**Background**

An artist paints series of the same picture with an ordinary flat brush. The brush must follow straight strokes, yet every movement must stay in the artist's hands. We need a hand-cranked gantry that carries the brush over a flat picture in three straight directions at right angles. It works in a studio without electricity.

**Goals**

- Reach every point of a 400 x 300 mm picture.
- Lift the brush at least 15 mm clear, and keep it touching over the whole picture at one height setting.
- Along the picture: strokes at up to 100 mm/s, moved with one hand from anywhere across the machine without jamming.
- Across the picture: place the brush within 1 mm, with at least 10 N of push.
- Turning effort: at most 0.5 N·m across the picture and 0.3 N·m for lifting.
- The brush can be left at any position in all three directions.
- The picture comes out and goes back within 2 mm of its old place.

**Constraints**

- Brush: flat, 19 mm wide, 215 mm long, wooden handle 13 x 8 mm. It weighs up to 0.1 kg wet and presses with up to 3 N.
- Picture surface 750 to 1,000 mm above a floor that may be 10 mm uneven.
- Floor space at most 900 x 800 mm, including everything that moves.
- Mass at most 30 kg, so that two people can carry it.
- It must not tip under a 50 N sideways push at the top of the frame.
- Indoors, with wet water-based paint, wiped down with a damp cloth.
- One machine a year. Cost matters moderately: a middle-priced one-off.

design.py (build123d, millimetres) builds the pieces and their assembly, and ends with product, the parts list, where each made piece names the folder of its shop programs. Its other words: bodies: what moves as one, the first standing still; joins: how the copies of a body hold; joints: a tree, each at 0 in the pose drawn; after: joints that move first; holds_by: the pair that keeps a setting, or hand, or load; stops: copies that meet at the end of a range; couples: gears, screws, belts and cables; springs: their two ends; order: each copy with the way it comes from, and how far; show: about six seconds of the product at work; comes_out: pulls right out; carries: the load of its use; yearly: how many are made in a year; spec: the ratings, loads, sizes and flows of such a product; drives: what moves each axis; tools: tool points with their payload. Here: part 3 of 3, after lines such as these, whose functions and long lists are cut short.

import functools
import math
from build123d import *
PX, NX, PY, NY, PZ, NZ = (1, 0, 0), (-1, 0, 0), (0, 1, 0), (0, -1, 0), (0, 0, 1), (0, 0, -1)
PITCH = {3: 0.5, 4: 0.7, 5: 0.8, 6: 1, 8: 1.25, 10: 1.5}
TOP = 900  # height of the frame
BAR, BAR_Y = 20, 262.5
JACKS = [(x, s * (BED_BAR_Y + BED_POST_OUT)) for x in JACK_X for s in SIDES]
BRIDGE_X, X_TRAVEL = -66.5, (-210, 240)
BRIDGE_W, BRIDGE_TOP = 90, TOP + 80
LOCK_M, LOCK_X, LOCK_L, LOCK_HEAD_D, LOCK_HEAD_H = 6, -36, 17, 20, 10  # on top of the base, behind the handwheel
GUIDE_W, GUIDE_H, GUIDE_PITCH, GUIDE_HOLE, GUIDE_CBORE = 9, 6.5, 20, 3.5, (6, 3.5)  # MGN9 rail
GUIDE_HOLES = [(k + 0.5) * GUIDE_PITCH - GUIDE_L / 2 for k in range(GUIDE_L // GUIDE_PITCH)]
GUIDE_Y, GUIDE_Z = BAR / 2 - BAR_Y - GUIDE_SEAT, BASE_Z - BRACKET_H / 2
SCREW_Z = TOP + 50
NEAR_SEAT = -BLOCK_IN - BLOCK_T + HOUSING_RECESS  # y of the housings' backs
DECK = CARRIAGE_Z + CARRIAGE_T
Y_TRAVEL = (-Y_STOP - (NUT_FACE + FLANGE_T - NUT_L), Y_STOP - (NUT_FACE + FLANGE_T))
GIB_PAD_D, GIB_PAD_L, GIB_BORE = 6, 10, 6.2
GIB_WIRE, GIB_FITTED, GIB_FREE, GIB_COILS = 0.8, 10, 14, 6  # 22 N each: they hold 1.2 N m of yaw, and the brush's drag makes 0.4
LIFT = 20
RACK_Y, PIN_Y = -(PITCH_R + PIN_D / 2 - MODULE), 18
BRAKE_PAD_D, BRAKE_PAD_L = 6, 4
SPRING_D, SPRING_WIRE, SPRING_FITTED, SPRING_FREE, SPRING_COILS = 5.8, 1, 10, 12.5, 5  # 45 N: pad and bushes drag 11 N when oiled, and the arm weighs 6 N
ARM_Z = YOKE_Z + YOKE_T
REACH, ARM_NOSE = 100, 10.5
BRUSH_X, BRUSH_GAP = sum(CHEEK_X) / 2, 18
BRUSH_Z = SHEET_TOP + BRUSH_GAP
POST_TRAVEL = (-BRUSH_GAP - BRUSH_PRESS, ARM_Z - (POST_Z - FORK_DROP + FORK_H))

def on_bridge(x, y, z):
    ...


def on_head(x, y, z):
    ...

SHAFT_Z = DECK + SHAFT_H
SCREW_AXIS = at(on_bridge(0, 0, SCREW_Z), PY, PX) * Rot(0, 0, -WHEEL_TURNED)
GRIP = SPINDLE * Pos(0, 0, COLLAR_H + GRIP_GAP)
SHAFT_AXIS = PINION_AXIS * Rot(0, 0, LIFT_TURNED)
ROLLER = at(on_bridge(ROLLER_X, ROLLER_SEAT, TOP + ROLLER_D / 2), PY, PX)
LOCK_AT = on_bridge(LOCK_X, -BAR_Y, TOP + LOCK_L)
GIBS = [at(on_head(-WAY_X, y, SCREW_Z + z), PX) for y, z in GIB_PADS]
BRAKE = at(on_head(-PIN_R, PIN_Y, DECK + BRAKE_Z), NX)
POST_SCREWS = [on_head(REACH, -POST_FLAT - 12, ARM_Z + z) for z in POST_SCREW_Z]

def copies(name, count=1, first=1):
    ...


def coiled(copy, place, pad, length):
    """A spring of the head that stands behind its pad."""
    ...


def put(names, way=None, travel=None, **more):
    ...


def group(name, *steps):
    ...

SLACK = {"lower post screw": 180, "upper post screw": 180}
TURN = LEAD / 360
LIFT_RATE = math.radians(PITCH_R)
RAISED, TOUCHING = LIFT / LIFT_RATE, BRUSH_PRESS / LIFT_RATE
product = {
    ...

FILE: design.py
    "joints": [
        # The bridge rolls on its ball guide and its track roller, and may be pushed anywhere along its span
        {"name": "bridge", "type": "slide", "on": "frame", "moves": "bridge", "at": on_bridge(0, GUIDE_Y + GUIDE_H, GUIDE_Z), "axis": PX, "range": X_TRAVEL,
         "after": {"lock": 180}, "holds_by": ["Lock screw-1", "Guide bar-1"]},
        {"name": "roller", "type": "hinge", "on": "bridge", "moves": "roller", "at": tuple(ROLLER.position), "axis": PY},
        {"name": "lock", "type": "screw", "on": "bridge", "moves": "lock", "at": LOCK_AT, "axis": PZ, "pitch": PITCH[LOCK_M], "range": [0, 11 * 360], "comes_out": True},
        {"name": "handwheel", "type": "hinge", "on": "bridge", "moves": "handwheel", "at": on_bridge(0, NEAR_SEAT, SCREW_Z), "axis": NY,
         "range": [end / TURN for end in Y_TRAVEL], "holds_by": ["Drag ring-1", "Near block-1"]},
        {"name": "grip", "type": "hinge", "on": "handwheel", "moves": "grip", "at": tuple(GRIP.position), "axis": NY},
        {"name": "head", "type": "slide", "on": "bridge", "moves": "head", "at": on_head(0, 0, BRIDGE_TOP), "axis": PY, "range": Y_TRAVEL},
        {"name": "lift wheel", "type": "hinge", "on": "head", "moves": "lift wheel", "at": on_head(0, 0, SHAFT_Z), "axis": NX, "range": [0, RAISED],
         "holds_by": ["Brake pad-1", "Lift pin-1"]},
        {"name": "lift", "type": "slide", "on": "head", "moves": "arm", "at": on_head(0, PIN_Y, DECK), "axis": PZ, "range": [0, LIFT],
         "holds_by": ["Brake pad-1", "Lift pin-1"]},
        *[{"name": name, "type": "screw", "on": "arm", "moves": name, "at": place, "axis": NY, "pitch": PITCH[4], "range": [0, 11 * 360], "comes_out": True}
          for name, place in zip(SLACK, POST_SCREWS)],
        {"name": "post", "type": "slide", "on": "arm", "moves": "post", "at": on_head(REACH, 0, ARM_Z), "axis": PZ, "range": POST_TRAVEL,
         "after": {"lift wheel": RAISED, **SLACK}, "holds_by": ["Post screw-1", "Post-1"]},
    ],
    "couples": [
        {"follows": "head", "drive": "handwheel", "ratio": TURN, "between": ["Lead nut-1", "Lead screw-1"]},
        {"follows": "lift", "drive": "lift wheel", "ratio": LIFT_RATE, "between": ["Lift rack-1", "Pinion-1"]},
        {"follows": "roller", "drive": "bridge", "between": ["Track roller-1", "Side bar-1"], "friction": True},
    ],
    "stops": [
        *[{"joint": "bridge", "at": end, "between": ["Guide bracket-1", name]} for end, name in zip(X_TRAVEL, copies("Buffer ring", 2))],
        {"joint": "head", "at": Y_TRAVEL[0], "between": ["Lead nut-1", "Stop collar-1"]},
        {"joint": "head", "at": Y_TRAVEL[1], "between": ["Lead nut-1", "Thrust collar-1"]},
        {"joint": "lift", "at": 0, "between": ["Depth screw-1", "Upright-1"]},
        {"joint": "lift", "at": LIFT, "between": ["Lift pin-1", "Lift bush-2"]},
        {"joint": "post", "at": POST_TRAVEL[0], "between": ["Post-1", "Post stop-1"]},
        {"joint": "post", "at": POST_TRAVEL[1], "between": ["Brush fork-1", "Arm-1"]},
        {"joint": "lock", "at": 0, "between": ["Lock screw-1", "Guide bar-1"]},
        *[{"joint": name, "at": 0, "between": [copy, "Post-1"]} for name, copy in zip(SLACK, copies("Post screw", 2))],
    ],
    "springs": [coiled("Brake spring-1", BRAKE, BRAKE_PAD_L, SPRING_FITTED),
                *[coiled(name, place, GIB_PAD_L, GIB_FITTED) for name, place in zip(copies("Gib spring", 2), GIBS)]],
    "drives": [],  # every axis is worked by hand: there is no motor or controller
    "tools": [{"on": "Bristles-1", "at": on_head(REACH + BRUSH_X, 0, BRUSH_Z), "payload_kg": 0.1}],
    "order": [
        *[group(f"foot {k}", put(f"Levelling foot-{k}"), put(f"Foot nut-{k}", PZ, 40)) for k in range(1, 5)],
        group("stand",
              put("Stretcher-1"), put("Leg-1", NX, 20), put("Leg-2", PX, 20),
              put(copies("Stretcher screw", 2), NX, 30), put(copies("Stretcher screw", 2, 3), PX, 30),
              put(copies("Foot bar", 2), NZ, 20), put(copies("Foot screw", 4), NZ, 45), *[put(f"@foot {k}", NZ, 30) for k in range(1, 5)]),
        put("@stand"),
        *[group(f"jack {k}", put(f"Jack screw-{k}"), put(f"Jack nut-{k}", NZ, 20)) for k in range(1, len(JACKS) + 1)],
        group("bed frame",
              put("End plate-1"), put(copies("Side rail", 2), PX, 20), put("End plate-2", PX, 20),
              put(copies("Rail screw", 2), NX, 20), put(copies("Rail screw", 2, 3), PX, 20),
              put(copies("Bed bar", 2), NZ, 40), put(copies("Bed bar screw", 4), NZ, 30),
              put(copies("Bed post", 4), PZ, 20), put(copies("Bed post screw", 4), NZ, 20),
              *[put(f"@jack {k}", PZ, 20) for k in range(1, len(JACKS) + 1)],
              put("Bed plate-1", PZ, 40), put(copies("Bed screw", 4), PZ, 20), put(copies("Sheet pin", 2), PZ, 10)),
        put("@bed frame", PZ, 100),
        put(copies("Leg washer", 4), NX, 10), put(copies("Leg washer", 4, 5), PX, 10),
        put(copies("Leg screw", 4), NX, 20), put(copies("Leg screw", 4, 5), PX, 20),
        put("Cloth-1", PZ, 50), put("Painting sheet-1", PZ, 50),
        group("nut block",
              put("Nut block-1"), put("Gib shoe-1", NX, 20), put("Head shoe-1", PX, 20),
              put(copies("Head shoe screw", 2), NX, 20), put(copies("Head shoe screw", 2, 3), PX, 20),
              put(copies("Gib spring", 2), NX, 25), put(copies("Gib pad", 2), NX, 15)),
        group("stop collar", put("Stop collar-1"), put("Drag ring-1", NY, 15)),
        group("wheel", put("Handwheel-1"), put(["Grip spindle-1", "Grip-1"], NY, 15)),
        group("base", put("Bridge base-1"), put(copies("Block dowel", 4), PZ, 20), put(["Roller stud-1", "Track roller-1"], PY, 30)),
        *[group(f"buffer {k}", put(f"Buffer sleeve-{k}"), put(f"Buffer ring-{k}", PY, 10)) for k in (1, 2)],
        group("guide",
              put("Guide bar-1"), put("Guide rail-1", PY, 10), put(copies("Guide rail screw", len(GUIDE_HOLES)), PY, 15),
              put("Guide block-1", NX, 270), put("Guide block-2", PX, 300), put("Guide bracket-1", PY, 10),
              put(copies("Short guide screw", 4), PY, 35), put(copies("Long guide screw", 4), PY, 35),
              put("@buffer 1", PY, 10), put("@buffer 2", PY, 10), put(copies("Bridge stop", 2), PY, 35)),
        group("bridge",
              put(["Lead screw-1", "Lead nut-1"]), put("@nut block", NY, 280), put(copies("Nut screw", 4), PY, 20),
              put("@stop collar", NY, 130), put("Collar pin-1", SCREW_AXIS.y_axis.direction, 30),
              put("Near block-1", NY, 100), put(["Screw bearing outer-1", "Screw bearing inner-1"], NY, 70),
              put("Bearing housing-1", NY, 70), put(copies("Housing screw", 2), NY, 25),
              put("Thrust collar-1", PY, 75), put("Bearing housing-2", PY, 45), put(["Thrust bearing outer-1", "Thrust bearing inner-1"], PY, 40),
              put("Lock nut-1", PY, 20), put("Far block-1", PY, 30), put(copies("Housing screw", 2, 3), NY, 25),
              put("@base", NZ, 20), put(copies("Base screw", 2), NZ, 20),
              put("Top bar-1", NX, 20), put("Top bar-2", PX, 20), put(copies("Top bar screw", 4), PZ, 20),
              put("@guide", NZ, 20), put("Side bar-1", NZ, 20), put("Keeper-1", NZ, 30), put(copies("Keeper screw", 4), NZ, 35),
              put("Carriage-1", PZ, 20), put(copies("Carriage screw", 4), PZ, 25), put(copies("Pillow dowel", 4), PZ, 10), put("Lock screw-1", PZ, 15),
              put("Support ring-1", NY, 30), put("Key-1", SCREW_AXIS.x_axis.direction, 10), put("@wheel", NY, 30),
              put("Wheel washer-1", NY, 15), put("Wheel screw-1", NY, 20)),
        put("@bridge", PZ, 60), put(copies("Corner screw", 4), PZ, 35),
        *[group(f"pillow {k}", put(f"Pillow block-{k}"), put([f"Shaft bearing outer-{k}", f"Shaft bearing inner-{k}"], way, 15)) for k, way in ((1, PX), (2, NX))],
        group("small wheel", put("Lift wheel-1"), put("Lift handle-1", NX, 15)),
        group("lift",
              put("Upright-1"), put(copies("Lift bush", 2), NZ, 20), put(copies("Lift bush", 2, 3), PZ, 10), put("Lift rack-1", NZ, 90),
              put("Pinion-1", NX, 30), put("Lift shaft-1", PX, 120), put("Cross pin-1", PZ, 30),
              put("Lift pin-1", NZ, 90), put("Brake pad-1", NX, 15), put("Brake spring-1", NX, 15), put("Brake screw-1", NX, 15),
              put("Yoke-1", PZ, 15), put(copies("Yoke screw", 2), PZ, 20), put(copies("Depth screw", 2), PZ, 15), put("Arm dowel-1", PZ, 15),
              put("Shaft sleeve-1", NX, 100), put("@pillow 1", NX, 70), put("@pillow 2", PX, 15)),
        put("@lift", PZ, 30), put(copies("Tenon screw", 2), NY, 30), put(copies("Pillow screw", 4), PZ, 25),
        put("@small wheel", NX, 35), put("Lift wheel screw-1", SHAFT_AXIS.x_axis.direction, 15),
        put("Arm-1", PZ, 25), put(copies("Arm screw", 2), PZ, 35),
        put("Post-1", PZ, 110), put("Post stop-1", PY, 10), put(copies("Post screw", 2), NY, 15),
        put("Brush fork-1", PX, 15), put(copies("Fork screw", 2), PX, 20),
        put(["Bristles-1", "Ferrule-1", "Brush handle-1"], PX, 30),
        put(copies("Back brush screw", 3), PY, 15), put(copies("Short brush screw", 2) + copies("Long brush screw", 2), NY, 15),
    ],
    "show": [
        {"move": {"lift wheel": RAISED, **SLACK}, "seconds": 0.5},
        {"move": {"post": POST_TRAVEL[0]}, "seconds": 0.4},
        {"move": {"lift wheel": TOUCHING, **dict.fromkeys(SLACK, 0)}, "seconds": 0.5},
        {"move": {"handwheel": 7 * 360}, "seconds": 2.8, "steady": True},
        {"move": {"lift wheel": RAISED, "lock": 180}, "seconds": 0.5},
        {"move": {"bridge": 230}, "seconds": 1.1},
        {"move": {"lift wheel": TOUCHING}, "seconds": 0.4},
        {"move": {"bridge": 0}, "seconds": 1.3},
    ],
    "carries": [{"on": ["Bristles-1"], "newtons": 3, "way": PZ}],
    "spec": {
        "grams": 26000,
        "work": [{"drive": "handwheel", "by": "hand", "out": "head", "travel": Y_TRAVEL[1] - Y_TRAVEL[0], "newtons": 10},
                 {"drive": "lift wheel", "by": "hand", "out": "lift", "travel": LIFT, "newtons": 1}],
        "loads": [{"joint": "handwheel", "newton_metres": 0.5}, {"joint": "lift wheel", "newton_metres": 0.3},
                  {"on": "Guide bar-1", "newtons": 50, "way": PY, "at": [0, -BAR_Y - BAR / 2, TOP - BAR / 2]}],
    },
}
